**Steering servo for 1/10 radio-controlled cars**

**Who needs it**
- We supply steering assemblies to a large car maker that renews its terms every year. The servo must fit today's cars unchanged.
- 100,000 a year.

**Performance**
- Stall torque 0.20 N m at 4.8 V; 60° in 0.1 s without load.
- Lasting pull of 0.45 kg on a 15 mm arm, about 0.07 N m.
- Withstands a momentary stall at 6 V, 0.25 N m.
- Steers ±45°. Travel ends on stops in the servo, within the range of the position signal.
- No more than 3° of lost motion at the output.

**Size and mass**
- 25 g at most, with lead.
- Body without the mounting ears: 40 × 18 mm in plan, 25 mm deep below the ears. The lead's exit may stand 4 mm further out.
- At most 55 mm over the ears.

**What it meets**
- Ears: four 4.2 mm holes on 43.2 × 7.4 mm, opened to the tips by 2.5 mm slots. The car holds them on two posts.
- Output: 25-tooth, 5.9 mm spline with a 2.6 mm thread-forming arm screw. Its axis lies 9 mm from the middle of the hole pattern; its tip is 13.3 mm above the ears' underside.
- The receiver holds the position controller and motor bridge. It gives 4.8 to 6 V of either polarity, up to 1.2 A, and cuts long stalls. It feeds 3.3 V to the position sensor and reads a voltage back.
- Lead about 150 mm long, five wires, keyed plug of 2 mm pitch.
- The car's steering linkage is sprung against shocks.

**Environment**
- Dusty tracks, damp air, 0 to 60 °C; no immersion.
- Motor noise must not disturb the receiver.

**Making**
- Nothing may drop out when the unit is turned over on the line.
- The maker moulds, turns, mills, stamps and cuts gears, and assembles. Suppliers cast, sinter, grind, harden, plate and make electronics, motors and harnesses.

---

Positions are in mm: X from the middle of the case toward the lead, Z up from the base.

**1. What the steering asks of the train**

A small brushed motor, 12 × 10 × 15 mm, gives 17,500 rpm and 1.8 mN m at 4.8 V. It draws 0.8 A in a stall, and 1 A at 6 V, within the bridge's 1.2 A.
- Speed: 600°/s is 100 rpm, so the ratio may be at most 175.
- Torque: at 90% per mesh, four meshes pass about 65%. 0.20 / (0.0018 × 0.65) = 171.

The window is narrow, so I take 171:1. The worst load is the 6 V stall, 0.25 N m, or 16.7 N at a 15 mm arm.

**2. Four spur stages, folded onto two pins**

- *Three stages* fail on width. Inside 18 mm, the last wheel can have about 29 teeth of 0.5 module, or 3.2:1. The other two stages then need 7.3:1 each: 66 teeth against nine, a 20 mm wheel at 0.3 module.
- *Four stages in a row* fail on length. The centres add up to 29.6 mm. Half a motor, half an output wheel and two walls make it 43.9 mm, against 40.
- *Folded*, the train fits. The first and third gears share a pin at X = 0.7, the second gear sits above the motor at X = -6.4, and the output is at X = 9.

The motor stands upright under the gears. Laid flat, it would need a right-angle first mesh.

| Mesh | Teeth | Module | Face |
|---|---|---|---|
| Motor to first | 9:38 | 0.3 | 0.8 mm |
| First to second | 10:47 | 0.25 | 1.6 mm |
| Second to third | 8:27 | 0.4 | 2.7 mm |
| Third to output | 9:23 | 0.5 | 4.4 mm engaged |

**3. Plastic teeth that survive a stall**

At 6 V the last mesh carries 250 / 5.75 = 43 N along the pitch circle, 46 N normal to the tooth. I estimate 40 to 43 MPa at the roots of the last two meshes, and up to 53 MPa with the load at the tip. Acetal yields at about 65 MPa at room temperature, but at only about 45 at 60 °C, and damp nylon there at about 30. Gears of either could fail.

All four plastic gears are therefore PEEK. It takes up hardly any water and still yields at about 80 MPa at 60 °C: 80 / 53 = 1.5. That should do for moments, not for a held stall. PEEK costs more and needs a hotter mould, and its wear and friction on itself have to be tested before release.

Brass gears would be stronger, but the four plastic ones weigh about 1.5 g. In brass they would weigh about 10 g and take the servo to 31 g.

PEEK runs on PEEK in the last three meshes, and at the lightly loaded thrust face between the first and third gears. Only the motor pinion is brass: it is the smallest and fastest gear, and is pressed on a knurl.

**4. Pins and bearings that keep the centres**

- The middle pin is 1.2 mm hardened steel. Tooth forces of 46 and 22 N, added as if in line, bend it with at most 105 N mm between its supports: 105 / 0.17 = 620 MPa, under half the 1,300 MPa or so at which hardened 420 yields.
- The short pin, 1 mm thick, spans only 4.45 mm. It comes down from the top cover through the second gear into a tower over the motor pinion.
- The output gear runs on a hollow 4.4 mm post below and in a collar of the top cover above. The post takes up to 48 N when arm and teeth pull opposite ways. A cross rib 5.4 mm high braces it across the case, leaving about 11 MPa above the rib.
- Gears have 0.03 mm of play on their pins; the output has 0.06 mm in its bearings. With the teeth's backlash, they give an estimated 2.2° of lost motion. These fits are closer than ordinary moulding gives, so ground core pins form the bores.

**5. A first mesh that the motor can turn**

The motor can't turn a tight mesh, so this one has 0.07 mm of backlash and 0.105 mm over the tips. The motor's pilot may lie 0.045 mm off, and the nose can shift 0.02 mm in it. That leaves 0.04 mm over the tips and about 0.02 mm of backlash. Roots of the usual depth, with a quarter of the module or 0.075 mm over the tips, would leave only 0.01 mm there, less than the wheel can grow in damp heat.

**6. Position straight from the output**

A potentiometer under the output gear turns the receiver's 3.3 V into a position voltage. A magnet and sensor chip would not wear, but would need a circuit board and have to work 15.4 mm from the motor's axis.

The potentiometer's shaft rises through the post, and four crush ribs in the gear grip its flats. A lug on the gear meets the ends of a groove in the top cover at ±90°, inside the potentiometer's 270°. In a 6 V stall the lug takes 250 / 4.53 = 55 N, or 18 MPa in shear over 3 mm².

**7. Three case pieces around one deck**

The middle case is open below for the motor and potentiometer, and carries the gears on its deck. The covers close both ends. Crush ribs grip the motor, and two hooks with 0.35 mm barbs hold the potentiometer. Both should therefore stay in when the case is turned.

Four 1.6 × 22 screws run from the base through the middle case and bite about 4 mm into the top cover. Lips at both seams and a soft grommet help to keep dust out.

**8. Lead**

Five 28 AWG wires leave at the potentiometer's end of the case, at the lower seam. The motor's two wires pass under the potentiometer. No wire crosses a moving joint. A 100 nF capacitor lies across the motor's lugs against brush noise.

**Making**

- *Case pieces:* injection-moulded 30% glass-filled nylon, walls mostly 1.5 mm, 0.5° draft. Two windows in the deck let steel reach the hooks' barbs, so the mould needs no slides there.
- *Four gears:* injection-moulded PEEK, with rounded roots. Three gates under each wheel are sunk in dimples.
- *Motor pinion:* turned from brass rod, then hobbed.
- *Pins:* turned, hardened and ground 420 stainless steel.
- *Grommet:* moulded thermoplastic elastomer, with a slide for the wires.
- *Bought:* motor, potentiometer, capacitor, screws, wire, plug housing and contacts.

**Assembly and service**

1. Press the pinion on the motor; solder on the capacitor.
2. Base up: press in the motor and snap in the potentiometer. Its peg finds the only gap.
3. Deck up: press in the middle pin; grease and drop on the first, second and third gears.
4. Centre the potentiometer with a driver through the open base, and push the output gear on with its lug midway.
5. Press the short pin into the top cover, and the cover onto the case's ribbed lips.
6. Base up: thread and solder the lead, seat the grommet, fit the bottom cover and drive the screws.
7. Fit the plug; test direction, centre, travel and current.

For service, the four screws free the bottom cover; the top cover is then pulled off its crush ribs.

**Check against the brief**

- Stall torque: 0.20 N m calculated, with no margin, so any added friction of PEEK on PEEK would take it below; to be tested. If it falls short, the motor must be stronger.
- Speed: 17,500 / 171 = 102 rpm, or 60° in 0.098 s before gear drag. Drag above 2% of the motor's stall torque would miss the 0.1 s and call for a faster motor; to be tested.
- Lasting 0.07 N m: about 12 MPa at the tooth roots by estimate; motor heating and wear to be tested.
- 6 V stall: up to 53 MPa at the tooth roots by estimate, against about 80 MPa at which PEEK yields at 60 °C in damp air; to be tested, above all there. Besides the teeth, watch the middle pin's upper end: up to 46 N on 0.7 mm of socket is 55 MPa, to be compared with the yield of hot, damp glass-filled nylon; if that is too near, the socket must be deeper.
- Travel and stops: travel is met, as ±90° lies past the ±45° of steering and inside the potentiometer's ±135°. A 6 V stall presses on the lug with about 40 MPa, but the spinning rotor adds a blow. That has to be worked out, the lug enlarged if need be, and the stops' life tested.
- Lost motion: 2.2° estimated; to be measured.
- Mass: about 22.6 g estimated with lead; to be weighed.
- Size: met. 36.3 × 15.5 mm (limit 40 × 18) and 22.3 mm deep below the ears (25), 49.2 mm over them (55); the grommet stands 3.1 mm out (4).
- Ears, spline, supply, lead and plug: met. 4.2 mm holes on 43.2 × 7.4 mm with 2.5 mm slots; 25 teeth on 5.9 mm, 9 mm off the middle, tip 13.3 mm above the ears' underside; 1 A of 1.2 A; five wires, about 150 mm; keyed 2 mm plug. Today's cars hold the ears on two posts. The grommet keeps the body from passing base first through a close, plain cut-out. Such a plate must go on from the spline's side or be notched.
- Dust: to be tested; the seams have lips but no seals, and the output's bearing has no seal either. If dust gets in there, it needs a sealing ring.
- Damp heat: the first mesh is the weakest point. In nylon, swelling of 0.5% would add 0.03 mm to the first wheel's radius. PEEK grows by less than 0.1% in damp air and by about 0.2% from 20 to 60 °C, together up to 0.018 mm. At the tolerance limit that leaves 0.04 - 0.018 = 0.022 mm over the tips, and about 0.01 mm of backlash, before the runout of both gears, which has to be added and limited on their drawings; to be tested.
- Radio noise: to be tested.
- Shocks: there is no clutch, so the gears rely on the car's sprung linkage.
- Turning on the line: ribs, hooks or the top cover hold every piece first; the ribs' grip is to be tested.
- 100,000 a year: one every 72 s over 250 eight-hour days, which suits these moulds. Centring the potentiometer remains a manual step, whose time has to be worked out.

design.py (build123d, millimetres) builds the pieces and their assembly, and ends with product, the parts list, where each made piece names the folder of its shop programs. Its other words: bodies: what moves as one, the first standing still; joins: how the copies of a body hold; joints: a tree, each at 0 in the pose drawn; flexible: thin and springy; stops: copies that meet at the end of a range; couples: gears, screws, belts and cables; cables: drawn only; order: each copy with the way it comes from, and how far; show: about six seconds of the product at work; part_of: the larger machine; yearly: how many are made in a year; spec: the ratings, loads, sizes and flows of such a product; drives: what moves each axis; tools: tool points with their payload; tolerances: datums, sizes and fits that matter, by piece. Part 1 of 2:

FILE: design.py
"""Five-wire 25 g servo for a 1/10 RC car: motor, four spur stages and a potentiometer in a three-piece case."""

import functools
from collections import namedtuple
from math import acos, cos, hypot, pi, radians, sin, tan

from build123d import *


# Case pieces: X along the case toward the lead, Y across it, Z from the base toward the spline.
LENGTH, WIDTH, CORNER_R = 36, 15.2, 0.8
LOWER_SEAM, UPPER_SEAM = 3.9, 18.8
DRAFT = 0.5
SLOPE = tan(radians(DRAFT))
FLARE = (UPPER_SEAM - LOWER_SEAM) * SLOPE  # the middle case widens by this toward the base
PLAY, ROOM = 0.05, 0.1  # a side: a close and an easy clearance
BLEND = 0.3  # radius of inside corners
LEAD_IN, FINE_LEAD_IN = 0.3, 0.15  # chamfer of bores and posts, and of the pins and their short seats

# Fits that set the gears' centres, on the diameter. Ground core pins form these bores to 0.01, and each case piece has all of its own in one insert.
PIN_PLAY, OUTPUT_PLAY = 0.03, 0.06  # gears on their pins, and the output gear in its two bearings
SEAT_PLAY, NOSE_PLAY = 0.01, 0.04  # the pins' free ends in their pilots, and the motor's nose in the deck
PIN_PRESS = 0.012  # the pins' other ends are this much thicker than their seats
NOSE_POSITION = 0.09  # zone that holds the axis of the motor's pilot
END_PLAY = 0.1  # over the top gear of each axis

# Crush ribs take up the scatter of what they hold; their crests are drawn so far into it, a side
CRUSH_R, CRUSH, FINE_CRUSH = 0.3, 0.08, 0.05  # for motor and potentiometer; for pins, top cover and the shaft's flats

# Ears
EAR_SPAN, EAR_UNDER, EAR_TOP = 49.2, 22.3, 24
EAR_HOLE_D, EAR_SLOT_W, EAR_PITCH_X, EAR_PITCH_Y = 4.2, 2.5, 43.2, 7.4

# Top cover
SHOULDER_END, SHOULDER_TOP, SHOULDER_X = 27.5, 30.3, 9.7
STEP_X, STEP_Z = -10.1, 29.3
EDGE_R, SHOULDER_R, CROWN_R, HOOD_R, ROOT_R = 0.45, 0.55, 1.5, 0.25, 0.25  # side edges, shoulder corners, their crown, hood corners, hollow blends
HOOD_W, HOOD_TOP = 13, 31
RAMP_FOOT_X, RAMP_TOP_X, NOSE_FOOT_X, NOSE_TOP_X = -17.1, -13.5, 17.4, 16.2
FRAME_X, FRAME_L, FRAME_RIM, FRAME_H, FRAME_LEAN = -7.6, 8.7, 0.55, 0.4, 0.1
FINE_R = 0.12  # the hood's long edges, and the label panel's hollow edge
DIMPLE_X, DIMPLE_D, DIMPLE_DEPTH, PIP_D, PIP_H = -6, 1.9, 0.35, 0.6, 0.2
BOSS_D, BOSS_TOP, BOSS_R = 11.7, 31.7, 0.3
COVER_WALL = 1.5
CEILING = HOOD_TOP - COVER_WALL
COVER_BOSS_D, PILOT_D, PILOT_DEPTH = 4, 1.35, 7.6  # screw bosses, cored to the roof
COLLAR_D, LUG_WAY_D, LUG_WAY_TOP = 7.5, 10.6, 30.55  # collar round the shaft bore, and the stop lug's groove outside it
SOCKET_D = 3.4  # bosses that take the pins
BULKHEAD_X, ROOF_RIB_PITCH = -14, 3.3  # a wall that closes the gear room, and ribs over the second gear

# Middle case
CASE_WALL, DECK, WELL = 1.5, 1.5, 0.7  # the first wheel lies in a well of the deck
DECK_UNDER, WELL_FLOOR = UPPER_SEAM - DECK, UPPER_SEAM - WELL
CASE_BOSS_D, SCREW_HOLE_D = 4, 1.8
LIP_W, LIP_H, LIP_SIDE_L, LIP_END_L = 0.8, 1.3, 27, 6.6  # locating lips at both seams
UPPER_LIP_INSET, LOWER_LIP_INSET = 0.8, 0.7
LIP_CHAMFER, LIP_RIB_PITCH = 0.2, 25
RIB, INNER_WALL, DECK_RIB_H = 0.9, 1.5, 5.4
MOTOR_WALL_END, TIE_RIB_PITCH = LOWER_SEAM + ROOM, 6.6
MOTOR_RIB_PITCH, MOTOR_RIB_L = 4, 8
POST_D, SPIGOT_H = 4.4, 2.4  # hollow post, and how far it runs in the output gear
TOWER_D, TOWER_UNDER, TOWER_TOP = 6, 19.5, 20.35  # tower over the motor pinion
THRUST_PAD = 0.2  # under the first gear
HOOK_W, HOOK_T, BARB, BARB_H, WINDOW_L = 3, 0.9, 0.35, 1.3, 1.1  # hooks that hold the potentiometer
POT_RIB_X = 2.7  # ribs that seat and key the potentiometer

# Bottom cover
FLOOR, BASE_WALL = 1.5, 1.5
LOW_FLOOR, LOW_FLOOR_END = 1, 0  # thinner as far as this X, under the motor's tags and the capacitor
PROP_L, PROP_Y = 9, 4.1  # walls that stand under the potentiometer
RECESS_DEPTH, RECESS_R, BASE_R = 0.9, 1.6, 0.25

# Case screws: thread-forming, with a low pan head that lies flush with the base
SCREW_INSET, HEAD_D, HEAD_H = 1.7, 3, 0.9
SCREW_D, SCREW_L, SCREW_PITCH = 1.6, 22, 0.5
SCREWS = [(i * (LENGTH / 2 - SCREW_INSET), j * (WIDTH / 2 - SCREW_INSET)) for i in (-1, 1) for j in (-1, 1)]

# Gear train, greased, from the motor to the output: 171 to 1. Profile shift, backlash and the clearance over tooth tips are in modules.
# Contact ratios are 1.37, 1.33, 1.24 and 1.20; with all bearing play taken up, 1.20, 1.19, 1.16 and 1.12. The output's lost motion is 2.2 degrees.
# A stall at 6 V (0.25 N m) bends the roots of the last two meshes to 40 to 43 MPa, one at 4.8 V to 35, the lasting load to 12.
OUTPUT_X = 9
MIDDLE_X, MOTOR_X = 0.7, -6.4
Teeth, Mesh = namedtuple("Teeth", "count shift tip_d"), namedtuple("Mesh", "module pressure_angle backlash centres pinion wheel clearance", defaults=[0.25])
# The motor can't turn a tight mesh, so the wheel that it drives has thinner teeth, and both gears have deeper roots, as room to grow in damp heat
MESH_1 = Mesh(0.3, 20, 0.16, MIDDLE_X - MOTOR_X, Teeth(9, 0.55, 3.55), Teeth(38, -0.48, 11.84), clearance=0.35)
MESH_2 = Mesh(0.25, 25, 0.16, MIDDLE_X - MOTOR_X, Teeth(10, 0.4, 3.14), Teeth(47, -0.5, 12.04))
MESH_3 = Mesh(0.4, 25, 0.1, MIDDLE_X - MOTOR_X, Teeth(8, 0.4, 4.21), Teeth(27, -0.14, 11.56))
MESH_4 = Mesh(0.5, 20, 0.1, OUTPUT_X - MIDDLE_X, Teeth(9, 0.4, 5.86), Teeth(23, 0.28, 12.62))
PINION_Z, PINION_FACE, PINION_BORE, PINION_CHAMFER = 18.1, 1.2, 1, 0.1
# Each wheel's underside, its face width, and the height to its pinion's end. Overlapping wheels stand 0.4 apart, and 0.2 with all end play taken up.
FIRST_Z, FIRST_FACE, FIRST_H = WELL_FLOOR + THRUST_PAD + PLAY, 0.8, 3.2
SECOND_Z, SECOND_FACE, SECOND_H = 19.6, 1.6, 5.1
THIRD_Z, THIRD_FACE, THIRD_H = FIRST_Z + FIRST_H + PLAY, 2.7, 7.5
OUTPUT_Z, OUTPUT_FACE = 24.7, 4.5
CUP_ROOM = 0.15  # the second gear is hollow over the tower, which centres it until its pin comes
THIRD_HUB_D, THIRD_RIM_D, THIRD_WEB = 5.4, 8, 1.8
TOOTH_CHAMFER = 0.25  # on the ends that slide into mesh
GATE_DIMPLE_D, GATE_DIMPLE_DEPTH = 1.2, 0.15  # a ring of three under each wheel sinks the gates' stubs, clear of the thrust faces
FIRST_GATES_R, SECOND_GATES_R, THIRD_GATES_R, OUTPUT_GATES_R = 2.5, 4.2, 1.9, 3.8
TIP_ROOM = 0.2  # between tooth tips and the case
LUG_W, LUG_H, LUG_ROOM = 2.4, 1.2, 0.15  # stop lug on the output wheel
TRAVEL = 90  # each way from the centre, between the stops

# Output spline: the common 25-tooth, 5.9 mm servo spline, with a hole for a 2.6 mm thread-forming arm screw
SPLINE_D, SPLINE_ROOT_D, SPLINE_TEETH, SPLINE_TIP, SPLINE_CHAMFER = 5.9, 5.4, 25, 35.6, 0.15
ARM_HOLE_D = 2.3
ARM_HOLE_DEPTH, JOURNAL_D = 5.4, 5.95
ARM_R = 15  # of the car's steering arm, where the rated load acts

# Gear pins: diameter, length, lower end. The middle one is pressed into the deck and the short one into the top cover, each down to its seat's floor.
MIDDLE_PIN_D, MIDDLE_PIN_L, MIDDLE_PIN_Z = 1.2, 15, 15.2
SHORT_PIN_D, SHORT_PIN_L, SHORT_PIN_Z = 1, 8, TOWER_UNDER + PLAY

# Motor of the N20 size
MOTOR_D, MOTOR_FLATS, MOTOR_L = 12, 10, 15
NOSE_D, NOSE_H, TAIL_D, TAIL_H = 4, 0.7, 4.5, 0.9  # bearing bosses
SHAFT_D, SHAFT_OUT, KNURL_D, KNURL_L = 1, 2, 1.1, 0.8
TAG_Y, TAG_W, TAG_T, TAG_L = 4.3, 1.2, 0.3, 1.2  # solder tags
MOTOR_REAR = DECK_UNDER - MOTOR_L
TAG_Z = MOTOR_REAR - 0.7  # where wires and capacitor meet the tags
CAP_D, CAP_T, CAP_X, CAP_LEAD_D, CAP_PITCH = 4, 2.2, -7.9, 0.45, 2.5  # ceramic disc beside the motor's rear end

# Potentiometer
POT_SIDE, POT_H, POT_BUSH_D, POT_BUSH_H = 9, 4.5, 4, 2.5
POT_SHAFT_D, POT_FLATS, POT_FLAT_L = 2.5, 1.6, 2.2
POT_PEG_Y, POT_PEG_D, POT_PEG_H = 3.1, 1.2, 1.2  # its locating peg
FLAT_RIB_PITCH = 1.1  # crush ribs in the output gear's socket
POT_TAG_X, POT_TAG_PITCH, POT_TAG_L = -2.5, 2.5, 2.4
POT_TOP = DECK_UNDER - POT_BUSH_H
POT_UNDER = POT_TOP - POT_H
POST_TOP = OUTPUT_Z + SPIGOT_H - PLAY

# Lead, grommet and plug
WIRE_D = 0.8  # 28 AWG
WIRES = ["black", "red", "white", "yellow", "brown"]
NECK_W, NECK_H, FLANGE, FLANGE_T, SLEEVE_L, SQUEEZE = 5.8, 2.6, 0.55, 1, 2, 0.1
NOTCH_H = 2.2  # lower than the grommet's neck, so that the bottom cover clamps it on the lead
LEAD_Z = LOWER_SEAM + NOTCH_H / 2
GROOVE = (LENGTH / 2 - BASE_WALL - PLAY, LENGTH / 2 + FLARE + PLAY)
PLUG_W, PLUG_L, PLUG_H, PLUG_PITCH = 11.8, 6.85, 4.5, 2  # JST PHR-5
CONTACT_L, CONTACT_W, CONTACT_H, CONTACT_Z = 5.7, 1.4, 2.1, 1.9  # JST SPH-002T


def downward(z):
    """A sketch plane at height z that is extruded toward the base."""
    return Plane(origin=(0, 0, z), x_dir=(1, 0, 0), z_dir=(0, 0, -1))


def side_view(*corners):
    """An outline in the XZ plane from corners (x, z) or (x, z, radius)."""
    with BuildSketch(Plane.XZ) as view:
        with BuildLine():
            Polyline(*[c[:2] for c in corners], close=True)
        make_face()
        for x, z, radius in (c for c in corners if len(c) == 3):
            fillet(view.vertices().sort_by_distance((x, z, 0))[0], radius)
    return view.sketch


def turned(*corners):
    """A solid of revolution about Z from corners (r, z) or (r, z, radius)."""
    with BuildPart() as solid:
        revolve(side_view(*corners), Axis.Z)
    return solid.part


def peg(d, tip, root):
    """A drafted round boss or core pin, d across at its tip."""
    return turned((0, tip), (d / 2, tip), (d / 2 + abs(root - tip) * SLOPE, root), (0, root))


def boss(d, tip, root):
    """A drafted round boss, d across at its tip, blended into the wall that it stands on."""
    r, into = d / 2 + abs(root - tip) * SLOPE, root + (0.1 if root > tip else -0.1)
    return turned((0, tip), (d / 2, tip), (r, root, BLEND), (r + BLEND + 0.05, root), (r + BLEND + 0.05, into), (0, into))


def bore(d, mouth, end, lead_in=LEAD_IN):
    """A straight hole from its chamfered mouth to its end."""
    way = 1 if end > mouth else -1
    return turned((0, mouth), (d / 2 + lead_in, mouth), (d / 2, mouth + way * lead_in), (d / 2, end), (0, end))


def crush_rib(root, tip):
    """A thin round rib, CRUSH_R at its root, with a lead-in at its tip."""
    r, lead_in = CRUSH_R - abs(tip - root) * SLOPE, 2 * LEAD_IN * (1 if tip > root else -1)
    return turned((0, root), (CRUSH_R, root), (r, tip - lead_in), (r / 4, tip), (0, tip))


def press_seat(d, mouth, floor):
    """A pin's seat: only lightly tight, so the boss doesn't split, with three crush ribs that still grip in a wide one."""
    with BuildPart() as seat:
        add(bore(d - PIN_PRESS, mouth, floor))
        with PolarLocations(d / 2 + CRUSH_R - FINE_CRUSH, 3):
            add(crush_rib(floor, mouth + (LEAD_IN if floor > mouth else -LEAD_IN)), mode=Mode.SUBTRACT)
    return seat.part


def block(length, width, root, tip, radius=0, tip_radius=0):
    """A drafted block, pocket or rib on the Z axis, length by width at its root."""
    with BuildPart() as solid:
        with BuildSketch(Plane.XY.offset(root) if tip > root else downward(root)):
            RectangleRounded(length, width, radius) if radius else Rectangle(length, width)
        extrude(amount=abs(tip - root), taper=DRAFT)
        if tip_radius:
            fillet(solid.faces().sort_by(Axis.Z)[-1 if tip > root else 0].edges(), tip_radius)
    return solid.part


def side_edges(part, over):
    """The edges of a part's two broad sides that lie higher than over."""
    sides = part.faces().filter_by(lambda face: abs(face.normal_at().Y) > 0.99).sort_by(SortBy.AREA)[-2:]
    return [edge for side in sides for edge in side.edges() if edge.center().Z > over + 0.1]


def root_d(mesh, mate):
    """Root diameter of the gear that runs with mate, whose tips it clears by the mesh's clearance."""
    return 2 * mesh.centres - mate.tip_d - 2 * mesh.clearance * mesh.module


def involute(mesh, teeth, mate, first):
    """Outline of an involute spur gear with fully rounded roots; its first tooth points along the angle first."""
    count, module = teeth.count, mesh.module
    angle, pitch_r = radians(mesh.pressure_angle), module * count / 2
    base_r = pitch_r * cos(angle)
    tip_r, root_r = teeth.tip_d / 2, root_d(mesh, mate) / 2
    thickness = module * (pi / 2 + 2 * teeth.shift * tan(angle) - mesh.backlash / 2)

    def roll(r):
        return acos(min(base_r / r, 1))

    def half_tooth(r):
        return thickness / (2 * pitch_r) + tan(angle) - angle - tan(roll(r)) + roll(r)

    def point(r, tooth, side):
        turn = radians(first) + 2 * pi * tooth / count + side * half_tooth(r)
        return r * cos(turn), r * sin(turn)

    # each gap ends in one arc that is tangent to both flanks
    foot_r = root_r
    for _ in range(6):
        half_gap = pi / count - half_tooth(foot_r)
        across = foot_r * sin(half_gap)
        foot_r = hypot(root_r + across * tan(pi / 4 - (half_gap + roll(foot_r)) / 2), across)
    start_r = max(base_r, foot_r)
    radii = [start_r + (tip_r - start_r) * (k / 4) ** 1.5 for k in range(5)]

    with BuildSketch() as outline:
        with BuildLine():
            for k in range(count):
                for side in (-1, 1):
                    Spline(*[point(r, k, side) for r in radii])
                    if foot_r < start_r:
                        Line(point(foot_r, k, side), point(start_r, k, side))
                ThreePointArc(point(tip_r, k, -1), point(tip_r, k, 0), point(tip_r, k, 1))
                ThreePointArc(point(foot_r, k, 1), point(root_r, k + 0.5, 0), point(foot_r, k + 1, -1))
        make_face()
    return outline.sketch


def wheel(mesh, toward_pinion=180):
    return involute(mesh, mesh.wheel, mesh.pinion, first=toward_pinion)


def pinion(mesh):
    return involute(mesh, mesh.pinion, mesh.wheel, first=180 / mesh.pinion.count)


def tooth_chamfer(teeth, end):
    """The ring that is cut from the upper ends of a gear's teeth."""
    r = teeth.tip_d / 2
    return turned((r - 2 * TOOTH_CHAMFER, end), (r + 2 * TOOTH_CHAMFER, end - 2 * TOOTH_CHAMFER), (r + 2 * TOOTH_CHAMFER, end))


def gate_dimples(ring_r):
    """The three dimples in a wheel's underside."""
    with BuildPart() as dimples:
        with PolarLocations(ring_r, 3):
            add(peg(GATE_DIMPLE_D, GATE_DIMPLE_DEPTH, 0))
    return dimples.part


def wheel_room(mesh):
    """Diameter of the room that a wheel turns in."""
    return mesh.wheel.tip_d + 2 * TIP_ROOM


def lips(inset, ends, outward=0.0, inward=0.0):
    """Plan of the locating lips, whose outer faces stand inset from the case's outline; grown outward and inward, it is their rebates'."""
    width, inset = LIP_W + outward + inward, inset - outward
    with BuildSketch() as plan:
        with GridLocations(0, WIDTH - 2 * inset - width, 1, 2):
            Rectangle(LIP_SIDE_L + 2 * inward, width)
        with Locations(*[(end * (LENGTH / 2 - inset - width / 2), 0) for end in ends]):
            Rectangle(width, LIP_END_L + 2 * inward)
    return plan.sketch


@functools.cache
def cover_room():
    # The hollow of the top cover, with its bosses, sockets and stops
    end, foot, roof = LENGTH / 2 - COVER_WALL, SHOULDER_END - COVER_WALL, SHOULDER_TOP - COVER_WALL
    ramp, nose = 0.5 * COVER_WALL, 0.7 * COVER_WALL  # how far the inner corners of the hood's two slopes move in
    collar = OUTPUT_Z + OUTPUT_FACE + END_PLAY
    lean = (foot - UPPER_SEAM) * SLOPE
    with BuildPart() as hood:
        extrude(side_view((RAMP_FOOT_X + ramp, foot - 1), (RAMP_FOOT_X + ramp, foot), (RAMP_TOP_X + ramp, CEILING, 2 * BLEND),
                          (NOSE_TOP_X - nose, CEILING, 2 * BLEND), (NOSE_FOOT_X - nose, foot), (NOSE_FOOT_X - nose, foot - 1)), amount=WIDTH, both=True)
        add(block(LENGTH, HOOD_W - 2 * COVER_WALL, foot - 1, HOOD_TOP), mode=Mode.INTERSECT)
        fillet(side_edges(hood, foot - 1), BLEND)
    with BuildPart() as room:
        extrude(side_view((-end, UPPER_SEAM), (-end + lean, foot + 0.2, 2 * BLEND), (STEP_X + nose, STEP_Z - COVER_WALL + 0.15, BLEND),
                          (-SHOULDER_X + nose, roof, 2 * BLEND), (SHOULDER_X - 0.2, roof, 2 * BLEND), (end - lean, foot + 0.3, 2 * BLEND),
                          (end, UPPER_SEAM)), amount=WIDTH, both=True)
        add(block(LENGTH, WIDTH - 2 * COVER_WALL, UPPER_SEAM, HOOD_TOP), mode=Mode.INTERSECT)
        fillet(side_edges(room, UPPER_SEAM), BLEND)
        add(hood.part)
        # shaft bore, in a collar that keeps the output gear down; room for its wheel under the sloping shoulders
        with Locations((OUTPUT_X, 0)):
            r = wheel_room(MESH_4) / 2
            add(peg(2 * (r + BLEND), collar, HOOD_TOP), mode=Mode.SUBTRACT)
            add(turned((0, UPPER_SEAM), (r + (collar - UPPER_SEAM) * SLOPE, UPPER_SEAM), (r, collar, 2 * BLEND), (0, collar)))
            add(bore(JOURNAL_D + OUTPUT_PLAY, collar, BOSS_TOP))
        # groove for the lug; its two ends are the stops
        with BuildSketch(Plane.XY.offset(collar)):
            with Locations((OUTPUT_X, 0)):
                Circle(LUG_WAY_D / 2)
                Circle(COLLAR_D / 2, mode=Mode.SUBTRACT)
            with Locations((OUTPUT_X - LUG_W / 2, 0)):
                Rectangle(LUG_WAY_D, WIDTH, align=(Align.MIN, Align.CENTER), mode=Mode.INTERSECT)
        extrude(amount=LUG_WAY_TOP - collar)
        # socket for the free end of the middle pin
        with Locations((MIDDLE_X, 0)):
            mouth = THIRD_Z + THIRD_H + END_PLAY
            add(peg(SOCKET_D, mouth, CEILING), mode=Mode.SUBTRACT)
            add(bore(MIDDLE_PIN_D + SEAT_PLAY, mouth, MIDDLE_PIN_Z + MIDDLE_PIN_L + END_PLAY, FINE_LEAD_IN))
        # bulkhead and ribs that brace the short pin's boss and the roof between the pins
        mouth = SECOND_Z + SECOND_H + END_PLAY
        with Locations((BULKHEAD_X, 0)):
            add(block(INNER_WALL, WIDTH, HOOD_TOP, UPPER_SEAM + ROOM), mode=Mode.SUBTRACT)
        spine = MOTOR_X + ROOF_RIB_PITCH - BULKHEAD_X
        with Locations((BULKHEAD_X + spine / 2, 0)):
            add(block(spine, INNER_WALL, HOOD_TOP, mouth + ROOM), mode=Mode.SUBTRACT)
        with Locations((MOTOR_X, 0)):
            with GridLocations(ROOF_RIB_PITCH, 0, 3, 1):
                add(block(INNER_WALL, WIDTH, HOOD_TOP, mouth + ROOM), mode=Mode.SUBTRACT)
            add(peg(SOCKET_D, mouth, HOOD_TOP), mode=Mode.SUBTRACT)
            add(press_seat(SHORT_PIN_D, mouth, SHORT_PIN_Z + SHORT_PIN_L))
        # rebates for the middle case's lips, and room for the second wheel
        extrude(Pos(0, 0, UPPER_SEAM) * lips(UPPER_LIP_INSET, [-1, 1], PLAY, 3 * ROOM), amount=LIP_H + ROOM)
        with Locations((MOTOR_X, 0)):
            add(peg(wheel_room(MESH_2), THIRD_Z, UPPER_SEAM))
        # screw bosses with their pilot holes
        with Locations(*SCREWS):
            add(peg(COVER_BOSS_D, UPPER_SEAM, HOOD_TOP), mode=Mode.SUBTRACT)
            add(bore(PILOT_D, UPPER_SEAM, UPPER_SEAM + PILOT_DEPTH))
    return room.part


def make_top_cover():
    end, tip = LENGTH / 2, EAR_SPAN / 2
    lean, tip_lean = (SHOULDER_END - EAR_TOP) * SLOPE, (EAR_TOP - EAR_UNDER) * SLOPE
    with BuildPart() as hood:
        frame = (FRAME_X - FRAME_L / 2, FRAME_X + FRAME_L / 2)
        extrude(side_view((RAMP_FOOT_X, SHOULDER_END - 0.5), (RAMP_FOOT_X, SHOULDER_END), (RAMP_TOP_X, HOOD_TOP, HOOD_R),
                          (frame[0] - FRAME_LEAN, HOOD_TOP), (frame[0], HOOD_TOP + FRAME_H), (frame[1], HOOD_TOP + FRAME_H),
                          (frame[1] + FRAME_LEAN, HOOD_TOP), (NOSE_TOP_X, HOOD_TOP, HOOD_R), (NOSE_FOOT_X, SHOULDER_END),
                          (NOSE_FOOT_X, SHOULDER_END - 0.5)), amount=WIDTH, both=True)
        add(block(LENGTH, HOOD_W + 0.1, SHOULDER_END - 2, BOSS_TOP), mode=Mode.INTERSECT)
        fillet(side_edges(hood, SHOULDER_END), FINE_R)
    with BuildPart() as cover:
        # ears and shoulders, on a skirt that is drafted the other way under the ears
        extrude(side_view((-tip, EAR_UNDER), (-tip + tip_lean, EAR_TOP), (-end, EAR_TOP, ROOT_R), (-end + lean, SHOULDER_END, SHOULDER_R),
                          (STEP_X, STEP_Z, ROOT_R), (-SHOULDER_X, SHOULDER_TOP, SHOULDER_R), (SHOULDER_X, SHOULDER_TOP, CROWN_R),
                          (end - lean, SHOULDER_END, SHOULDER_R), (end, EAR_TOP, ROOT_R), (tip - tip_lean, EAR_TOP), (tip, EAR_UNDER)),
                amount=WIDTH, both=True)
        add(block(LENGTH, WIDTH + 0.12, EAR_UNDER, UPPER_SEAM, CORNER_R + 0.1))
        add(block(EAR_SPAN + 2, WIDTH, UPPER_SEAM, HOOD_TOP), mode=Mode.INTERSECT)
        fillet(side_edges(cover, EAR_UNDER), EDGE_R)
        # gear hood with its label frame and dimple
        add(hood.part)
        with Locations((FRAME_X, 0)):
            add(block(FRAME_L - 2 * FRAME_RIM, HOOD_W - 2 * FRAME_RIM, HOOD_TOP + FRAME_H, HOOD_TOP, 2 * FINE_R, FINE_R), mode=Mode.SUBTRACT)
        with Locations((DIMPLE_X, 0)):
            dish = HOOD_TOP - DIMPLE_DEPTH
            add(turned((0, HOOD_TOP), (DIMPLE_D / 2, HOOD_TOP), (DIMPLE_D / 2 - DIMPLE_DEPTH, dish, DIMPLE_DEPTH), (PIP_D / 2, dish),
                       (PIP_D / 3, dish + PIP_H), (0, dish + PIP_H)), mode=Mode.SUBTRACT)
        # shaft boss
        with Locations((OUTPUT_X, 0)):
            add(turned((0, CEILING), (BOSS_D / 2 + 0.4, CEILING), (BOSS_D / 2 + 0.4, HOOD_TOP), (BOSS_D / 2 + 0.05, HOOD_TOP, ROOT_R),
                       (BOSS_D / 2, BOSS_TOP, BOSS_R), (0, BOSS_TOP)))
        # mounting holes, open to the tips
        with BuildSketch(Plane.XY.offset(EAR_UNDER)):
            with GridLocations(EAR_PITCH_X, EAR_PITCH_Y, 2, 2):
                Circle(EAR_HOLE_D / 2)
            with GridLocations(EAR_SPAN, EAR_PITCH_Y, 2, 2):
                Rectangle(EAR_SPAN - EAR_PITCH_X, EAR_SLOT_W)
        extrude(amount=EAR_TOP - EAR_UNDER, mode=Mode.SUBTRACT)
        add(cover_room(), mode=Mode.SUBTRACT)
    return cover.part


def hook():
    # The hook on the +X side of the potentiometer, about its axis
    face, catch = POT_SIDE / 2 + PLAY, POT_UNDER - ROOM
    lean = (DECK_UNDER - catch) * SLOPE
    with BuildPart() as arm:
        extrude(side_view((face + lean, DECK_UNDER), (face, catch), (face - PLAY - BARB, catch), (face - PLAY - BARB + 0.01, catch - 0.4),
                          (face + 0.1, catch - BARB_H), (face + HOOK_T, catch - BARB_H), (face + HOOK_T + 2 * lean, DECK_UNDER)),
                amount=HOOK_W, both=True)
        add(block(LENGTH, HOOK_W, DECK_UNDER, catch - BARB_H), mode=Mode.INTERSECT)
    return arm.part


@functools.cache
def hook_windows():
    # The two shafts through the deck, down to the barbs, that let the hooks be moulded
    face, catch = POT_SIDE / 2 + PLAY, POT_UNDER - ROOM
    lean = (UPPER_SEAM - catch) * SLOPE
    with BuildPart() as windows:
        with Locations((OUTPUT_X, 0)):
            with PolarLocations(0, 2):
                with Locations((face + lean - WINDOW_L / 2, 0)):
                    add(block(WINDOW_L, HOOK_W + 0.4, UPPER_SEAM, catch))
    return windows.part


@functools.cache
def case_room():
    # The hollow under the deck, with the motor pocket and the potentiometer's seat
    inner_w = WIDTH + 2 * (FLARE - CASE_WALL)
    with BuildPart() as room:
        add(block(LENGTH + 2 * (FLARE - CASE_WALL), inner_w, LOWER_SEAM, DECK_UNDER, tip_radius=BLEND))
        with Locations(*SCREWS):
            add(peg(CASE_BOSS_D, LOWER_SEAM, UPPER_SEAM), mode=Mode.SUBTRACT)
        # cross walls with crush ribs that grip the motor's flats; ribs tie them to the end wall and carry the deck under its well
        with Locations((MOTOR_X, 0)):
            with GridLocations(MOTOR_FLATS + 2 * ROOM + INNER_WALL, 0, 2, 1):
                add(block(INNER_WALL, WIDTH, DECK_UNDER, MOTOR_WALL_END), mode=Mode.SUBTRACT)
            with GridLocations(MOTOR_FLATS + 2 * (CRUSH_R - CRUSH), MOTOR_RIB_PITCH, 2, 2):
                add(crush_rib(DECK_UNDER, DECK_UNDER - MOTOR_RIB_L), mode=Mode.SUBTRACT)
        wall = (MOTOR_FLATS + INNER_WALL) / 2
        for start, end, pitch in ((-LENGTH / 2, MOTOR_X - wall, MOTOR_RIB_PITCH), (MOTOR_X + wall, OUTPUT_X - POT_SIDE / 2 - LEAD_IN, TIE_RIB_PITCH)):
            with Locations(((start + end) / 2, 0)):
                with GridLocations(0, pitch, 1, 2):
                    add(block(end - start, INNER_WALL, DECK_UNDER, MOTOR_WALL_END), mode=Mode.SUBTRACT)
        # boss under the middle pin
        with Locations((MIDDLE_X, 0)):
            add(peg(SOCKET_D, MIDDLE_PIN_Z - RIB, DECK_UNDER), mode=Mode.SUBTRACT)
        with Locations((OUTPUT_X, 0)):
            # two ribs seat the potentiometer; its peg finds their only gap, so it goes in one way round
            with GridLocations(2 * POT_RIB_X, 0, 2, 1):
                add(block(INNER_WALL, WIDTH, DECK_UNDER, POT_TOP), mode=Mode.SUBTRACT)
            with Locations((POT_RIB_X, POT_PEG_Y)):
                add(block(INNER_WALL + 2 * ROOM, POT_PEG_D + 2 * LEAD_IN, POT_TOP, POT_TOP + POT_PEG_H + LEAD_IN))
            add(boss(POT_BUSH_D + 2 * (PLAY + RIB), POT_TOP, DECK_UNDER), mode=Mode.SUBTRACT)
            add(bore(POT_BUSH_D + 2 * PLAY, POT_TOP, DECK_UNDER))
            # four crush ribs keep it from turning, and two hooks keep it seated
            depth = WIDTH / 2 - POT_SIDE / 2 - RIB
            with GridLocations(2 * POT_RIB_X, POT_SIDE + 2 * ROOM + depth, 2, 2):
                add(block(INNER_WALL, depth, DECK_UNDER, POT_UNDER), mode=Mode.SUBTRACT)
            with GridLocations(2 * POT_RIB_X, POT_SIDE + 2 * (CRUSH_R - CRUSH), 2, 2):
                add(crush_rib(POT_TOP, POT_UNDER + LEAD_IN), mode=Mode.SUBTRACT)
            with PolarLocations(0, 2):
                add(hook(), mode=Mode.SUBTRACT)
            add(peg(POT_SHAFT_D + 2 * ROOM, POST_TOP, DECK_UNDER))
        # pilot for the motor's nose, which runs on into the tower
        with Locations((MOTOR_X, 0)):
            add(bore(NOSE_D + NOSE_PLAY, DECK_UNDER, TOWER_UNDER, FINE_LEAD_IN))
        # rebates for the bottom cover's lips
        extrude(Pos(0, 0, LOWER_SEAM) * lips(LOWER_LIP_INSET, [-1], ROOM, 3 * ROOM), amount=LIP_H + 2 * ROOM)
    return room.part


def first_wheel_well():
    # It sinks the first wheel into the deck and opens the tower's side to it
    return Pos(MIDDLE_X, 0) * peg(wheel_room(MESH_1), WELL_FLOOR, TOWER_TOP)


def screw_way(face):
    # Half of a screw's way through the middle case, cored from that face
    return peg(SCREW_HOLE_D, (LOWER_SEAM + UPPER_SEAM) / 2, face)


def notch():
    # The notch for the grommet, open to the lower seam
    return Pos(LENGTH / 2, 0) * block(2 * CASE_WALL + 1, NECK_W + PLAY, LOWER_SEAM, LOWER_SEAM + NOTCH_H)


def make_middle_case():
    pad_top, crest = WELL_FLOOR + THRUST_PAD, UPPER_LIP_INSET - PLAY - FINE_CRUSH
    with BuildPart() as case:
        add(block(LENGTH + 2 * FLARE, WIDTH + 2 * FLARE, LOWER_SEAM, UPPER_SEAM, CORNER_R + FLARE))
        # lips, with six crush ribs that hold the top cover in line
        extrude(Pos(0, 0, UPPER_SEAM) * lips(UPPER_LIP_INSET, [-1, 1]), amount=LIP_H)
        chamfer(case.faces().group_by(Axis.Z)[-1].edges(), LIP_CHAMFER)
        with GridLocations(LIP_RIB_PITCH, WIDTH - 2 * (crest + CRUSH_R), 2, 2):
            add(crush_rib(UPPER_SEAM, UPPER_SEAM + LIP_H))
        with GridLocations(LENGTH - 2 * (crest + CRUSH_R), 0, 2, 1):
            add(crush_rib(UPPER_SEAM, UPPER_SEAM + LIP_H))
        with Locations((MOTOR_X, 0)):
            add(peg(wheel_room(MESH_2), UPPER_SEAM, TOWER_TOP), mode=Mode.SUBTRACT)
        # on the deck: tower, well, thrust pad and the ribbed output post
        with Locations((MOTOR_X, 0)):
            add(boss(TOWER_D, TOWER_TOP, UPPER_SEAM))
        fillet(case.faces().sort_by(Axis.Z)[-1].edges(), BLEND)
        add(first_wheel_well(), mode=Mode.SUBTRACT)
        with Locations((MIDDLE_X, 0)):
            add(peg(SOCKET_D, pad_top, WELL_FLOOR))
        with Locations((OUTPUT_X, 0)):
            r = POST_D / 2
            add(turned((0, WELL_FLOOR), (r + (OUTPUT_Z - WELL_FLOOR) * SLOPE, WELL_FLOOR), (r, OUTPUT_Z), (r, POST_TOP - LEAD_IN),
                       (r - LEAD_IN, POST_TOP), (0, POST_TOP)))
            add(block(INNER_WALL, WIDTH - 2 * (COVER_WALL + LEAD_IN), UPPER_SEAM, UPPER_SEAM + DECK_RIB_H))
        add(case_room(), mode=Mode.SUBTRACT)
        add(hook_windows(), mode=Mode.SUBTRACT)
        add(notch(), mode=Mode.SUBTRACT)
        # press seat of the middle pin, and the pilot for the short pin's free end
        with Locations((MIDDLE_X, 0)):
            add(press_seat(MIDDLE_PIN_D, pad_top, MIDDLE_PIN_Z), mode=Mode.SUBTRACT)
        with Locations((MOTOR_X, 0)):
            add(bore(SHORT_PIN_D + SEAT_PLAY, TOWER_TOP, TOWER_UNDER, FINE_LEAD_IN), mode=Mode.SUBTRACT)
        with Locations(*SCREWS):
            add(screw_way(LOWER_SEAM), mode=Mode.SUBTRACT)
            add(screw_way(UPPER_SEAM), mode=Mode.SUBTRACT)
    return case.part


@functools.cache
def base_room():
    # The hollow of the bottom cover, with its screw bosses, and the ring that backs the motor up round its tail
    with BuildPart() as room:
        add(block(LENGTH - 2 * BASE_WALL, WIDTH - 2 * BASE_WALL, LOWER_SEAM, LOW_FLOOR, tip_radius=BLEND))
        ramp = 3 * (FLOOR - LOW_FLOOR)
        extrude(side_view((LOW_FLOOR_END, LOW_FLOOR), (LOW_FLOOR_END + ramp, FLOOR), (LENGTH / 2, FLOOR), (LENGTH / 2, LOW_FLOOR)),
                amount=WIDTH, both=True, mode=Mode.SUBTRACT)
        with Locations(*SCREWS):
            add(peg(2 * (RECESS_R + RIB), RECESS_DEPTH + 1, 0), mode=Mode.SUBTRACT)
            add(peg(CASE_BOSS_D, LOWER_SEAM, 0), mode=Mode.SUBTRACT)
            add(peg(SCREW_HOLE_D, RECESS_DEPTH, LOWER_SEAM))
        with Locations((MOTOR_X, 0)):
            add(boss(TAIL_D + 2 * (ROOM + RIB), MOTOR_REAR - ROOM, LOW_FLOOR), mode=Mode.SUBTRACT)
            add(bore(TAIL_D + 2 * ROOM, MOTOR_REAR - ROOM, LOW_FLOOR))
    return room.part


def make_bottom_cover():
    with BuildPart() as cover:
        add(block(LENGTH, WIDTH, LOWER_SEAM, 0, CORNER_R))
        fillet(cover.faces().sort_by(Axis.Z)[0].edges(), BASE_R)
        # corners stepped back for the screw heads
        with BuildSketch():
            with GridLocations(LENGTH, WIDTH, 2, 2):
                RectangleRounded(2 * (SCREW_INSET + RECESS_R), 2 * (SCREW_INSET + RECESS_R), RECESS_R)
        extrude(amount=RECESS_DEPTH, mode=Mode.SUBTRACT)
        # lips
        extrude(Pos(0, 0, LOWER_SEAM) * lips(LOWER_LIP_INSET, [-1]), amount=LIP_H)
        chamfer(cover.faces().group_by(Axis.Z)[-1].edges(), LIP_CHAMFER)
        add(base_room(), mode=Mode.SUBTRACT)
        # two walls under the potentiometer take a push on its shaft off the hooks
        with Locations((OUTPUT_X, 0)):
            with GridLocations(0, 2 * PROP_Y, 1, 2):
                add(block(PROP_L, INNER_WALL, FLOOR, POT_UNDER - PLAY, tip_radius=BLEND))
    return cover.part


def flatted(d, flats):
    """Section of a shaft or socket with two flats."""
    with BuildSketch() as section:
        Circle(d / 2)
        Rectangle(flats, d + 1, mode=Mode.INTERSECT)
    return section.sketch


def output_socket():
    # Under the output gear: the seat that runs on the post, and the socket whose four crush ribs grip the potentiometer's flats
    roof = SPIGOT_H + POT_FLAT_L
    with BuildPart() as socket:
        extrude(Pos(0, 0, SPIGOT_H) * flatted(POT_SHAFT_D + 2 * ROOM, POT_FLATS + 2 * ROOM), amount=POT_FLAT_L)
        with GridLocations(POT_FLATS + 2 * (CRUSH_R - FINE_CRUSH), FLAT_RIB_PITCH, 2, 2):
            add(crush_rib(roof, SPIGOT_H), mode=Mode.SUBTRACT)
        add(bore(POST_D + OUTPUT_PLAY, 0, SPIGOT_H))
    return socket.part


def make_output_gear():
    tip, journal_top, r = SPLINE_TIP - OUTPUT_Z, BOSS_TOP + PLAY - OUTPUT_Z, SPLINE_D / 2
    pitch = 360 / SPLINE_TEETH
    with BuildPart() as gear:
        extrude(wheel(MESH_4), amount=OUTPUT_FACE)
        add(tooth_chamfer(MESH_4.wheel, OUTPUT_FACE), mode=Mode.SUBTRACT)
        add(gate_dimples(OUTPUT_GATES_R), mode=Mode.SUBTRACT)
        with BuildSketch():
            Circle(JOURNAL_D / 2)
        extrude(amount=journal_top)
        # stop lug
        with BuildSketch(Plane.XY.offset(OUTPUT_FACE)):
            Circle(LUG_WAY_D / 2 - LUG_ROOM)
            Circle(COLLAR_D / 2 + LUG_ROOM, mode=Mode.SUBTRACT)
            Rectangle(LUG_WAY_D, LUG_W, align=(Align.MIN, Align.CENTER), mode=Mode.INTERSECT)
        extrude(amount=LUG_H)
        # spline with rounded teeth and a chamfered tip
        with BuildSketch(Plane.XY.offset(journal_top)):
            with BuildLine():
                for k in range(SPLINE_TEETH):
                    ThreePointArc(*[Vector(d / 2, 0).rotate(Axis.Z, (k + step) * pitch)
                                    for d, step in ((SPLINE_ROOT_D, -0.5), (SPLINE_D, 0), (SPLINE_ROOT_D, 0.5))])
            make_face()
        extrude(amount=tip - journal_top)
        add(turned((r - SPLINE_CHAMFER, tip), (r + SPLINE_CHAMFER, tip - 2 * SPLINE_CHAMFER), (r + SPLINE_CHAMFER, tip)), mode=Mode.SUBTRACT)
        add(bore(ARM_HOLE_D, tip, tip - ARM_HOLE_DEPTH, 0.1), mode=Mode.SUBTRACT)
        add(output_socket(), mode=Mode.SUBTRACT)
    return gear.part


def make_first_gear():
    # Wheel for the motor pinion, and a long pinion that ends in a plain thrust ring for the third gear
    ring_r, tip_r = root_d(MESH_2, MESH_2.wheel) / 2 - 0.02, MESH_2.pinion.tip_d / 2
    with BuildPart() as gear:
        extrude(pinion(MESH_2), amount=FIRST_H)
        add(turned((ring_r, FIRST_H), (tip_r + ROOM, FIRST_H - TOOTH_CHAMFER), (tip_r + ROOM, FIRST_H)), mode=Mode.SUBTRACT)
        extrude(wheel(MESH_1), amount=FIRST_FACE)
        add(gate_dimples(FIRST_GATES_R), mode=Mode.SUBTRACT)
        add(bore(MIDDLE_PIN_D + PIN_PLAY, 0, FIRST_H), mode=Mode.SUBTRACT)
    return gear.part


def second_gear_cup():
    # The hollow over the tower, on whose top the gear rests
    r, depth = TOWER_D / 2 + CUP_ROOM, TOWER_TOP + PLAY - SECOND_Z
    return turned((0, 0), (r + PLAY, 0), (r, depth, BLEND), (0, depth))


def make_second_gear():
    # Its pin comes in from above, with the top cover
    with BuildPart() as gear:
        extrude(pinion(MESH_3), amount=SECOND_H)
        add(tooth_chamfer(MESH_3.pinion, SECOND_H), mode=Mode.SUBTRACT)
        extrude(wheel(MESH_2, toward_pinion=0), amount=SECOND_FACE)
        add(second_gear_cup(), mode=Mode.SUBTRACT)
        add(gate_dimples(SECOND_GATES_R), mode=Mode.SUBTRACT)
        add(bore(SHORT_PIN_D + PIN_PLAY, SECOND_H, 0), mode=Mode.SUBTRACT)
    return gear.part


def third_gear_groove():
    # It cores the wheel between hub and rim
    hub, rim, depth = THIRD_HUB_D / 2, THIRD_RIM_D / 2, THIRD_FACE - THIRD_WEB
    return turned((hub, 0), (rim, 0), (rim - PLAY, depth, BLEND), (hub + PLAY, depth, BLEND))


def make_third_gear():
    # Wheel with a cored web, and the coarse pinion that drives the output
    with BuildPart() as gear:
        extrude(pinion(MESH_4), amount=THIRD_H)
        add(tooth_chamfer(MESH_4.pinion, THIRD_H), mode=Mode.SUBTRACT)
        extrude(wheel(MESH_3), amount=THIRD_FACE)
        add(third_gear_groove(), mode=Mode.SUBTRACT)
        add(gate_dimples(THIRD_GATES_R), mode=Mode.SUBTRACT)
        add(bore(MIDDLE_PIN_D + PIN_PLAY, 0, THIRD_H, FINE_LEAD_IN), mode=Mode.SUBTRACT)
    return gear.part


def make_motor_pinion():
    # Hobbed brass, pressed onto the shaft's knurl
    with BuildPart() as gear:
        extrude(involute(MESH_1, MESH_1.pinion, MESH_1.wheel, first=0), amount=PINION_FACE)
        add(bore(PINION_BORE, PINION_FACE, 0, PINION_CHAMFER), mode=Mode.SUBTRACT)
    return gear.part


def pin(d, length):
    r, c = d / 2, FINE_LEAD_IN
    with BuildPart() as rod:
        revolve(side_view((0, 0), (r - c, 0), (r, c), (r, length - c), (r - c, length), (0, length)), Axis.Z)
    return rod.part


def make_middle_pin():
    return pin(MIDDLE_PIN_D, MIDDLE_PIN_L)


def make_short_pin():
    return pin(SHORT_PIN_D, SHORT_PIN_L)


GROMMET_ENDS = (GROOVE[0] - FLANGE_T - LENGTH / 2, GROOVE[1] + FLANGE_T + SLEEVE_L - LENGTH / 2)


def wire_slot(past=0.0):
    # The ribbon's way through the grommet; it is tightest at the inner end, where it grips the wires
    length = GROMMET_ENDS[1] - GROMMET_ENDS[0] + past
    with BuildPart() as slot:
        with BuildSketch(Plane(origin=(GROMMET_ENDS[1] + past, 0, 0), x_dir=(0, 1, 0), z_dir=(-1, 0, 0))):
            RectangleRounded(len(WIRES) * WIRE_D + 2 * length * SLOPE, WIRE_D - SQUEEZE + 2 * length * SLOPE, 0.3 + length * SLOPE)
        extrude(amount=length, taper=DRAFT)
    return slot.part


def make_grommet():
    # Two flanges hold it in the notch, and a sleeve eases the lead's bend
    inside, outside = (x - LENGTH / 2 for x in GROOVE)
    with BuildPart() as grommet:
        with BuildSketch(Plane.YZ.offset(inside - FLANGE_T), Plane.YZ.offset(outside)):
            RectangleRounded(NECK_W + 2 * FLANGE, NECK_H + 2 * FLANGE, 0.8)
        extrude(amount=FLANGE_T)
        with BuildSketch(Plane.YZ.offset(inside)):
            RectangleRounded(NECK_W, NECK_H, 0.3)
        extrude(amount=outside - inside)
        with BuildSketch(Plane.YZ.offset(outside + FLANGE_T)):
            RectangleRounded(NECK_W + 0.3, NECK_H + 0.3, 0.9)
        extrude(amount=SLEEVE_L, taper=7)
        add(wire_slot(), mode=Mode.SUBTRACT)
    return grommet.part


def make_motor():
    # Flatted can with its two bearing bosses and solder tags
    with BuildPart() as motor:
        extrude(flatted(MOTOR_D, MOTOR_FLATS), amount=-MOTOR_L)
        fillet(motor.faces().sort_by(Axis.Z)[-1].edges(), 0.5)
        add(turned((0, 0), (NOSE_D / 2, 0), (NOSE_D / 2, NOSE_H, 0.1), (0, NOSE_H)))
        add(turned((0, -MOTOR_L), (TAIL_D / 2, -MOTOR_L), (TAIL_D / 2, -MOTOR_L - TAIL_H, 0.2), (0, -MOTOR_L - TAIL_H)))
        with BuildSketch(downward(-MOTOR_L)):
            with GridLocations(0, 2 * TAG_Y, 1, 2):
                Rectangle(TAG_W, TAG_T)
        extrude(amount=TAG_L)
        with BuildSketch(downward(NOSE_H)):
            Circle(SHAFT_D / 2 + 0.02)
        extrude(amount=NOSE_H + MOTOR_L + PLAY, mode=Mode.SUBTRACT)
    return motor.part


def make_motor_rotor():
    # The motor's shaft
    with BuildPart() as rotor:
        with Locations((0, 0, -MOTOR_L)):
            add(pin(SHAFT_D, MOTOR_L + SHAFT_OUT))
        with BuildSketch(Plane.XY.offset(SHAFT_OUT - (PINION_FACE + KNURL_L) / 2)):
            Circle(KNURL_D / 2)
        extrude(amount=KNURL_L)
    return rotor.part


def make_capacitor():
    # Its leads are splayed to lie along the motor's tags
    reach, under = TAG_Y + TAG_T / 2 + CAP_LEAD_D / 2 - 0.02, LOW_FLOOR + 2 * ROOM - TAG_Z
    with BuildPart() as capacitor:
        with Locations((CAP_X, 0)):
            add(turned((0, under), (CAP_D / 2, under, 0.6), (CAP_D / 2, under + CAP_T, 0.6), (0, under + CAP_T)))
        for side in (-1, 1):
            with BuildLine() as lead:
                FilletPolyline((CAP_X, side * CAP_PITCH / 2), (CAP_X + 2.7, side * CAP_PITCH / 2), (CAP_X + 5.2, side * reach),
                               (TAG_W / 2, side * reach), radius=0.8)
            with BuildSketch(Plane(origin=(CAP_X, side * CAP_PITCH / 2, 0), z_dir=(1, 0, 0))):
                Circle(CAP_LEAD_D / 2)
            sweep(path=lead.line)
    return capacitor.part


def make_potentiometer():
    # Square body, pilot bush, locating peg and three solder tags
    with BuildPart() as pot:
        with BuildSketch(downward(0)):
            RectangleRounded(POT_SIDE, POT_SIDE, 0.6)
        extrude(amount=POT_H)
        chamfer(pot.faces().sort_by(Axis.Z)[-1].edges(), 0.4)
        with BuildSketch():
            Circle(POT_BUSH_D / 2)
        extrude(amount=POT_BUSH_H - 0.1)
        with Locations((POT_RIB_X, POT_PEG_Y)):
            add(peg(POT_PEG_D, POT_PEG_H, 0))
        with BuildSketch(downward(-POT_H)):
            with Locations((POT_TAG_X, 0)):
                with GridLocations(0, POT_TAG_PITCH, 1, 3):
                    Rectangle(TAG_T, TAG_W)
        extrude(amount=POT_TAG_L)
        with BuildSketch(downward(POT_BUSH_H)):
            Circle(POT_SHAFT_D / 2 + 0.02)
        extrude(amount=POT_BUSH_H + POT_H, mode=Mode.SUBTRACT)
    return pot.part


def make_potentiometer_shaft():
    # Its two flats are turned by the output gear, which rests on the post and not on this shoulder
    foot, shoulder = -POT_H, OUTPUT_Z + SPIGOT_H - 2 * ROOM - POT_TOP
    with BuildPart() as shaft:
        with BuildSketch(Plane.XY.offset(foot)):
            Circle(POT_SHAFT_D / 2)
        extrude(amount=shoulder - foot)
        extrude(Pos(0, 0, shoulder) * flatted(POT_SHAFT_D, POT_FLATS), amount=POT_FLAT_L)
        chamfer(shaft.faces().sort_by(Axis.Z)[-1].edges(), 0.3)
        # its rear end is bare and slotted: a driver centres it, and backs it up while the gear is pushed on
        with BuildSketch(Plane.XY.offset(foot)):
            Rectangle(0.5, POT_SHAFT_D)
        extrude(amount=0.8, mode=Mode.SUBTRACT)
    return shaft.part


def make_case_screw():
    with BuildPart() as screw:
        revolve(side_view((0, HEAD_H), (HEAD_D / 2, HEAD_H, 0.4), (HEAD_D / 2, 0), (SCREW_D / 2, 0), (SCREW_D / 2, 0.5 - SCREW_L),
                          (SCREW_D / 2 - 0.25, -SCREW_L), (0, -SCREW_L)), Axis.Z)
        # cross recess, size 0
        for turn in (0, 90):
            extrude(Rot(0, 0, turn) * side_view((-0.85, HEAD_H), (-0.25, 0), (0.25, 0), (0.85, HEAD_H)), amount=0.2, both=True, mode=Mode.SUBTRACT)
    return screw.part

def make_plug_housing():
    # The wires enter at x = 0; two ribs key it in the receiver's header
    body_h = PLUG_H - 0.8
    with BuildPart() as plug:
        Box(PLUG_L, PLUG_W - 1.2, body_h, align=(Align.MIN, Align.CENTER, Align.MIN))
        Box(1.2, PLUG_W, body_h, align=(Align.MIN, Align.CENTER, Align.MIN))
        with BuildSketch(Plane.XY.offset(body_h)):
            with GridLocations(0, 3 * PLUG_PITCH, 1, 2):
                Rectangle(PLUG_L - 1, 0.5, align=(Align.MIN, Align.CENTER))
        extrude(amount=PLUG_H - body_h)
        with Locations((0, 0, CONTACT_Z)):
            with GridLocations(0, PLUG_PITCH, 1, len(WIRES)):
                Box(CONTACT_L + 0.45, CONTACT_W + 0.06, CONTACT_H + 0.06, align=(Align.MIN, Align.CENTER, Align.CENTER), mode=Mode.SUBTRACT)
                Box(PLUG_L, 0.8, 0.8, align=(Align.MIN, Align.CENTER, Align.CENTER), mode=Mode.SUBTRACT)
                with Locations((2.85, 0)):
                    Box(2.2, 0.9, PLUG_H, align=(Align.MIN, Align.CENTER, Align.MIN), mode=Mode.SUBTRACT)
    return plug.part


def make_plug_contact():
    # Crimp barrel, socket box and the lance that latches in the housing's window
    with BuildPart() as contact:
        with BuildSketch(Plane.YZ):
            Circle(CONTACT_W / 2)
        extrude(amount=2.6)
        with BuildSketch(Plane.YZ.offset(2.6)):
            Rectangle(CONTACT_W, CONTACT_H)
        extrude(amount=CONTACT_L - 2.6)
        extrude(side_view((2.5, CONTACT_H / 2 + 0.25), (2.5, CONTACT_H / 2 + 0.4), (4.5, CONTACT_H / 2), (3.9, CONTACT_H / 2 - 0.05)), amount=0.35, both=True)
        with BuildSketch(Plane.YZ.offset(2.8)):
            Rectangle(CONTACT_W - 0.4, CONTACT_H - 0.4)
        extrude(amount=CONTACT_L, mode=Mode.SUBTRACT)
        with BuildSketch(Plane.YZ):
            Circle(WIRE_D / 2 + 0.05)
        extrude(amount=1.2, mode=Mode.SUBTRACT)
    return contact.part


LYING = Pos(0, 0, WIDTH / 2 + FLARE) * Rot(90, 0, 0)
PLUG = Pos(54, -33, 0) * Rot(0, 0, 180)  # at the end of a 150 mm lead
WAYS = [len(WIRES) // 2 - k for k in range(len(WIRES))]  # each wire's place across the ribbon

if __name__ == "__main__":
    screw, contact = make_case_screw(), make_plug_contact()
    assembly = Compound(children=[
        LYING * make_middle_case(),  # Middle case-1
        LYING * make_top_cover(),  # Top cover-1
        LYING * make_bottom_cover(),  # Bottom cover-1
        LYING * Pos(OUTPUT_X, 0, OUTPUT_Z) * make_output_gear(),  # Output gear-1
        LYING * Pos(MIDDLE_X, 0, THIRD_Z) * make_third_gear(),  # Third gear-1
        LYING * Pos(MOTOR_X, 0, SECOND_Z) * make_second_gear(),  # Second gear-1
        LYING * Pos(MIDDLE_X, 0, FIRST_Z) * make_first_gear(),  # First gear-1
        LYING * Pos(MOTOR_X, 0, PINION_Z + PINION_FACE) * Rot(0, 180, 0) * make_motor_pinion(),  # Motor pinion-1
        LYING * Pos(MIDDLE_X, 0, MIDDLE_PIN_Z) * make_middle_pin(),  # Middle pin-1
        LYING * Pos(MOTOR_X, 0, SHORT_PIN_Z) * make_short_pin(),  # Short pin-1
        LYING * Pos(MOTOR_X, 0, DECK_UNDER) * make_motor(),  # Motor-1
        LYING * Pos(MOTOR_X, 0, DECK_UNDER) * make_motor_rotor(),  # Motor rotor-1
        LYING * Pos(MOTOR_X, 0, TAG_Z) * make_capacitor(),  # Capacitor-1
        LYING * Pos(OUTPUT_X, 0, POT_TOP) * make_potentiometer(),  # Potentiometer-1
        LYING * Pos(OUTPUT_X, 0, POT_TOP) * make_potentiometer_shaft(),  # Potentiometer shaft-1
        LYING * Pos(LENGTH / 2, 0, LEAD_Z) * make_grommet(),  # Grommet-1
        *[LYING * Pos(x, y, RECESS_DEPTH) * Rot(180, 0, 0) * screw for x, y in SCREWS],  # Case screw
        PLUG * make_plug_housing(),  # Plug housing-1
        *[PLUG * Pos(0.4, -way * PLUG_PITCH, CONTACT_Z) * contact for way in WAYS],  # Plug contact
    ])


def at(x, y, z, frame=LYING):
    """A point of the case or the plug, in the product's frame."""
    return list((frame * Pos(x, y, z)).position)


def toward(x, y, z, frame=LYING):
    return list(((frame * Pos(x, y, z)).position - frame.position).normalized())


def ratio(mesh):
    return -mesh.wheel.count / mesh.pinion.count


# The ribbon outside the case: points of its middle line, with its twist from on edge (0) to flat (90)
RIBBON = [((28.2, -4, 6.7), 26), ((35, 0.5, 5.7), 54), ((43, 5.8, 3.8), 69), ((51, 10.3, 1.4), 85), ((60, 14.7, 0.45), 90)]
RIBBON += [((x, y, WIRE_D / 2), 90) for x, y in ((78, 21), (96, 4), (87, -22), (68, -32.5))]
WIRE_BEND_R = 3.3


def ribbon_wire(way):
    """One wire from the grommet's inner end to its contact."""
    grommet = [at(LENGTH / 2 + x, way * WIRE_D, LEAD_Z) for x in GROMMET_ENDS]
    plug = [at(x, -way * PLUG_PITCH, CONTACT_Z, PLUG) for x in (-0.5, 1.5)]
    ends = [toward(1, 0, 0), toward(1, 0, 0, PLUG)]
    middle = Spline(at(LENGTH / 2 + GROMMET_ENDS[1], 0, LEAD_Z), *[point for point, _ in RIBBON], at(0, 0, CONTACT_Z, PLUG), tangents=ends)
    points = []
    for point, twist in RIBBON:
        heading = middle.tangent_at(Vector(point))
        right = heading.cross(Vector(0, 0, 1)).normalized()
        points.append(Vector(point) + (right.cross(heading) * cos(radians(twist)) + right * sin(radians(twist))) * way * WIRE_D)
    wire = Spline(grommet[-1], *points, plug[0], tangents=ends)
    free = []
    for point in points:
        heading = wire.tangent_at(point)
        free.append(["case", list(point), list(Vector(heading.X, heading.Y, heading.Z if point.Z > WIRE_D else 0).normalized())])
    return [["case", point, ends[0]] for point in grommet] + free + [["case", point, ends[1]] for point in plug]


def motor_wire(side):
    # From a motor tag along the floor, between the bottom cover's two walls, and up to the grommet under the potentiometer's wires
    along_floor = [["case", at(x, side * TAG_Y, TAG_Z), toward(1, 0, 0)] for x in (MOTOR_X, MOTOR_X + MOTOR_FLATS / 2)]
    y = (2 if side > 0 else 1) * WIRE_D
    between_walls = ["case", at(OUTPUT_X - PROP_L / 2, y + (side - 0.5) * WIRE_D, FLOOR + 1.2), toward(1, -0.45 * side, 0.12)]
    return along_floor + [between_walls, ["case", at(OUTPUT_X + 1.5, y, 3.3), toward(1, 0, 0.25)]]


def pot_wire(tag):
    # From a tag of the potentiometer, in a quarter turn toward the grommet
    start = Vector(OUTPUT_X + POT_TAG_X, tag * POT_TAG_PITCH, POT_UNDER - POT_TAG_L + 0.6)
    ahead = (Vector(GROOVE[0] - FLANGE_T - 2, (tag - 1) * WIRE_D, start.Z) - start).normalized()
    down = Vector(0, 0, -1)
    return [["case", at(*(start + (ahead * (1 - cos(turn)) + down * sin(turn)) * WIRE_BEND_R)), toward(*(ahead * sin(turn) + down * cos(turn)))]
            for turn in (0, radians(42), radians(84))]


INSIDE = [motor_wire(1), motor_wire(-1), pot_wire(1), pot_wire(0), pot_wire(-1)]
OUT, IN = toward(0, 0, 1), toward(0, 0, -1)
CASE_SCREWS = [f"Case screw-{k + 1}" for k in range(len(SCREWS))]
CONTACTS = [f"Plug contact-{k + 1}" for k in range(len(WIRES))]
MOTOR = "brushed DC motor N20, 4.8 V, 17500 rpm, 1.8 mN m and 0.8 A at stall, knurled shaft"
POT = "servo potentiometer 5 kOhm, 270 deg, flatted shaft"

product = {
    "name": "Five-wire 25 g RC steering servo",
    "yearly": 100000,
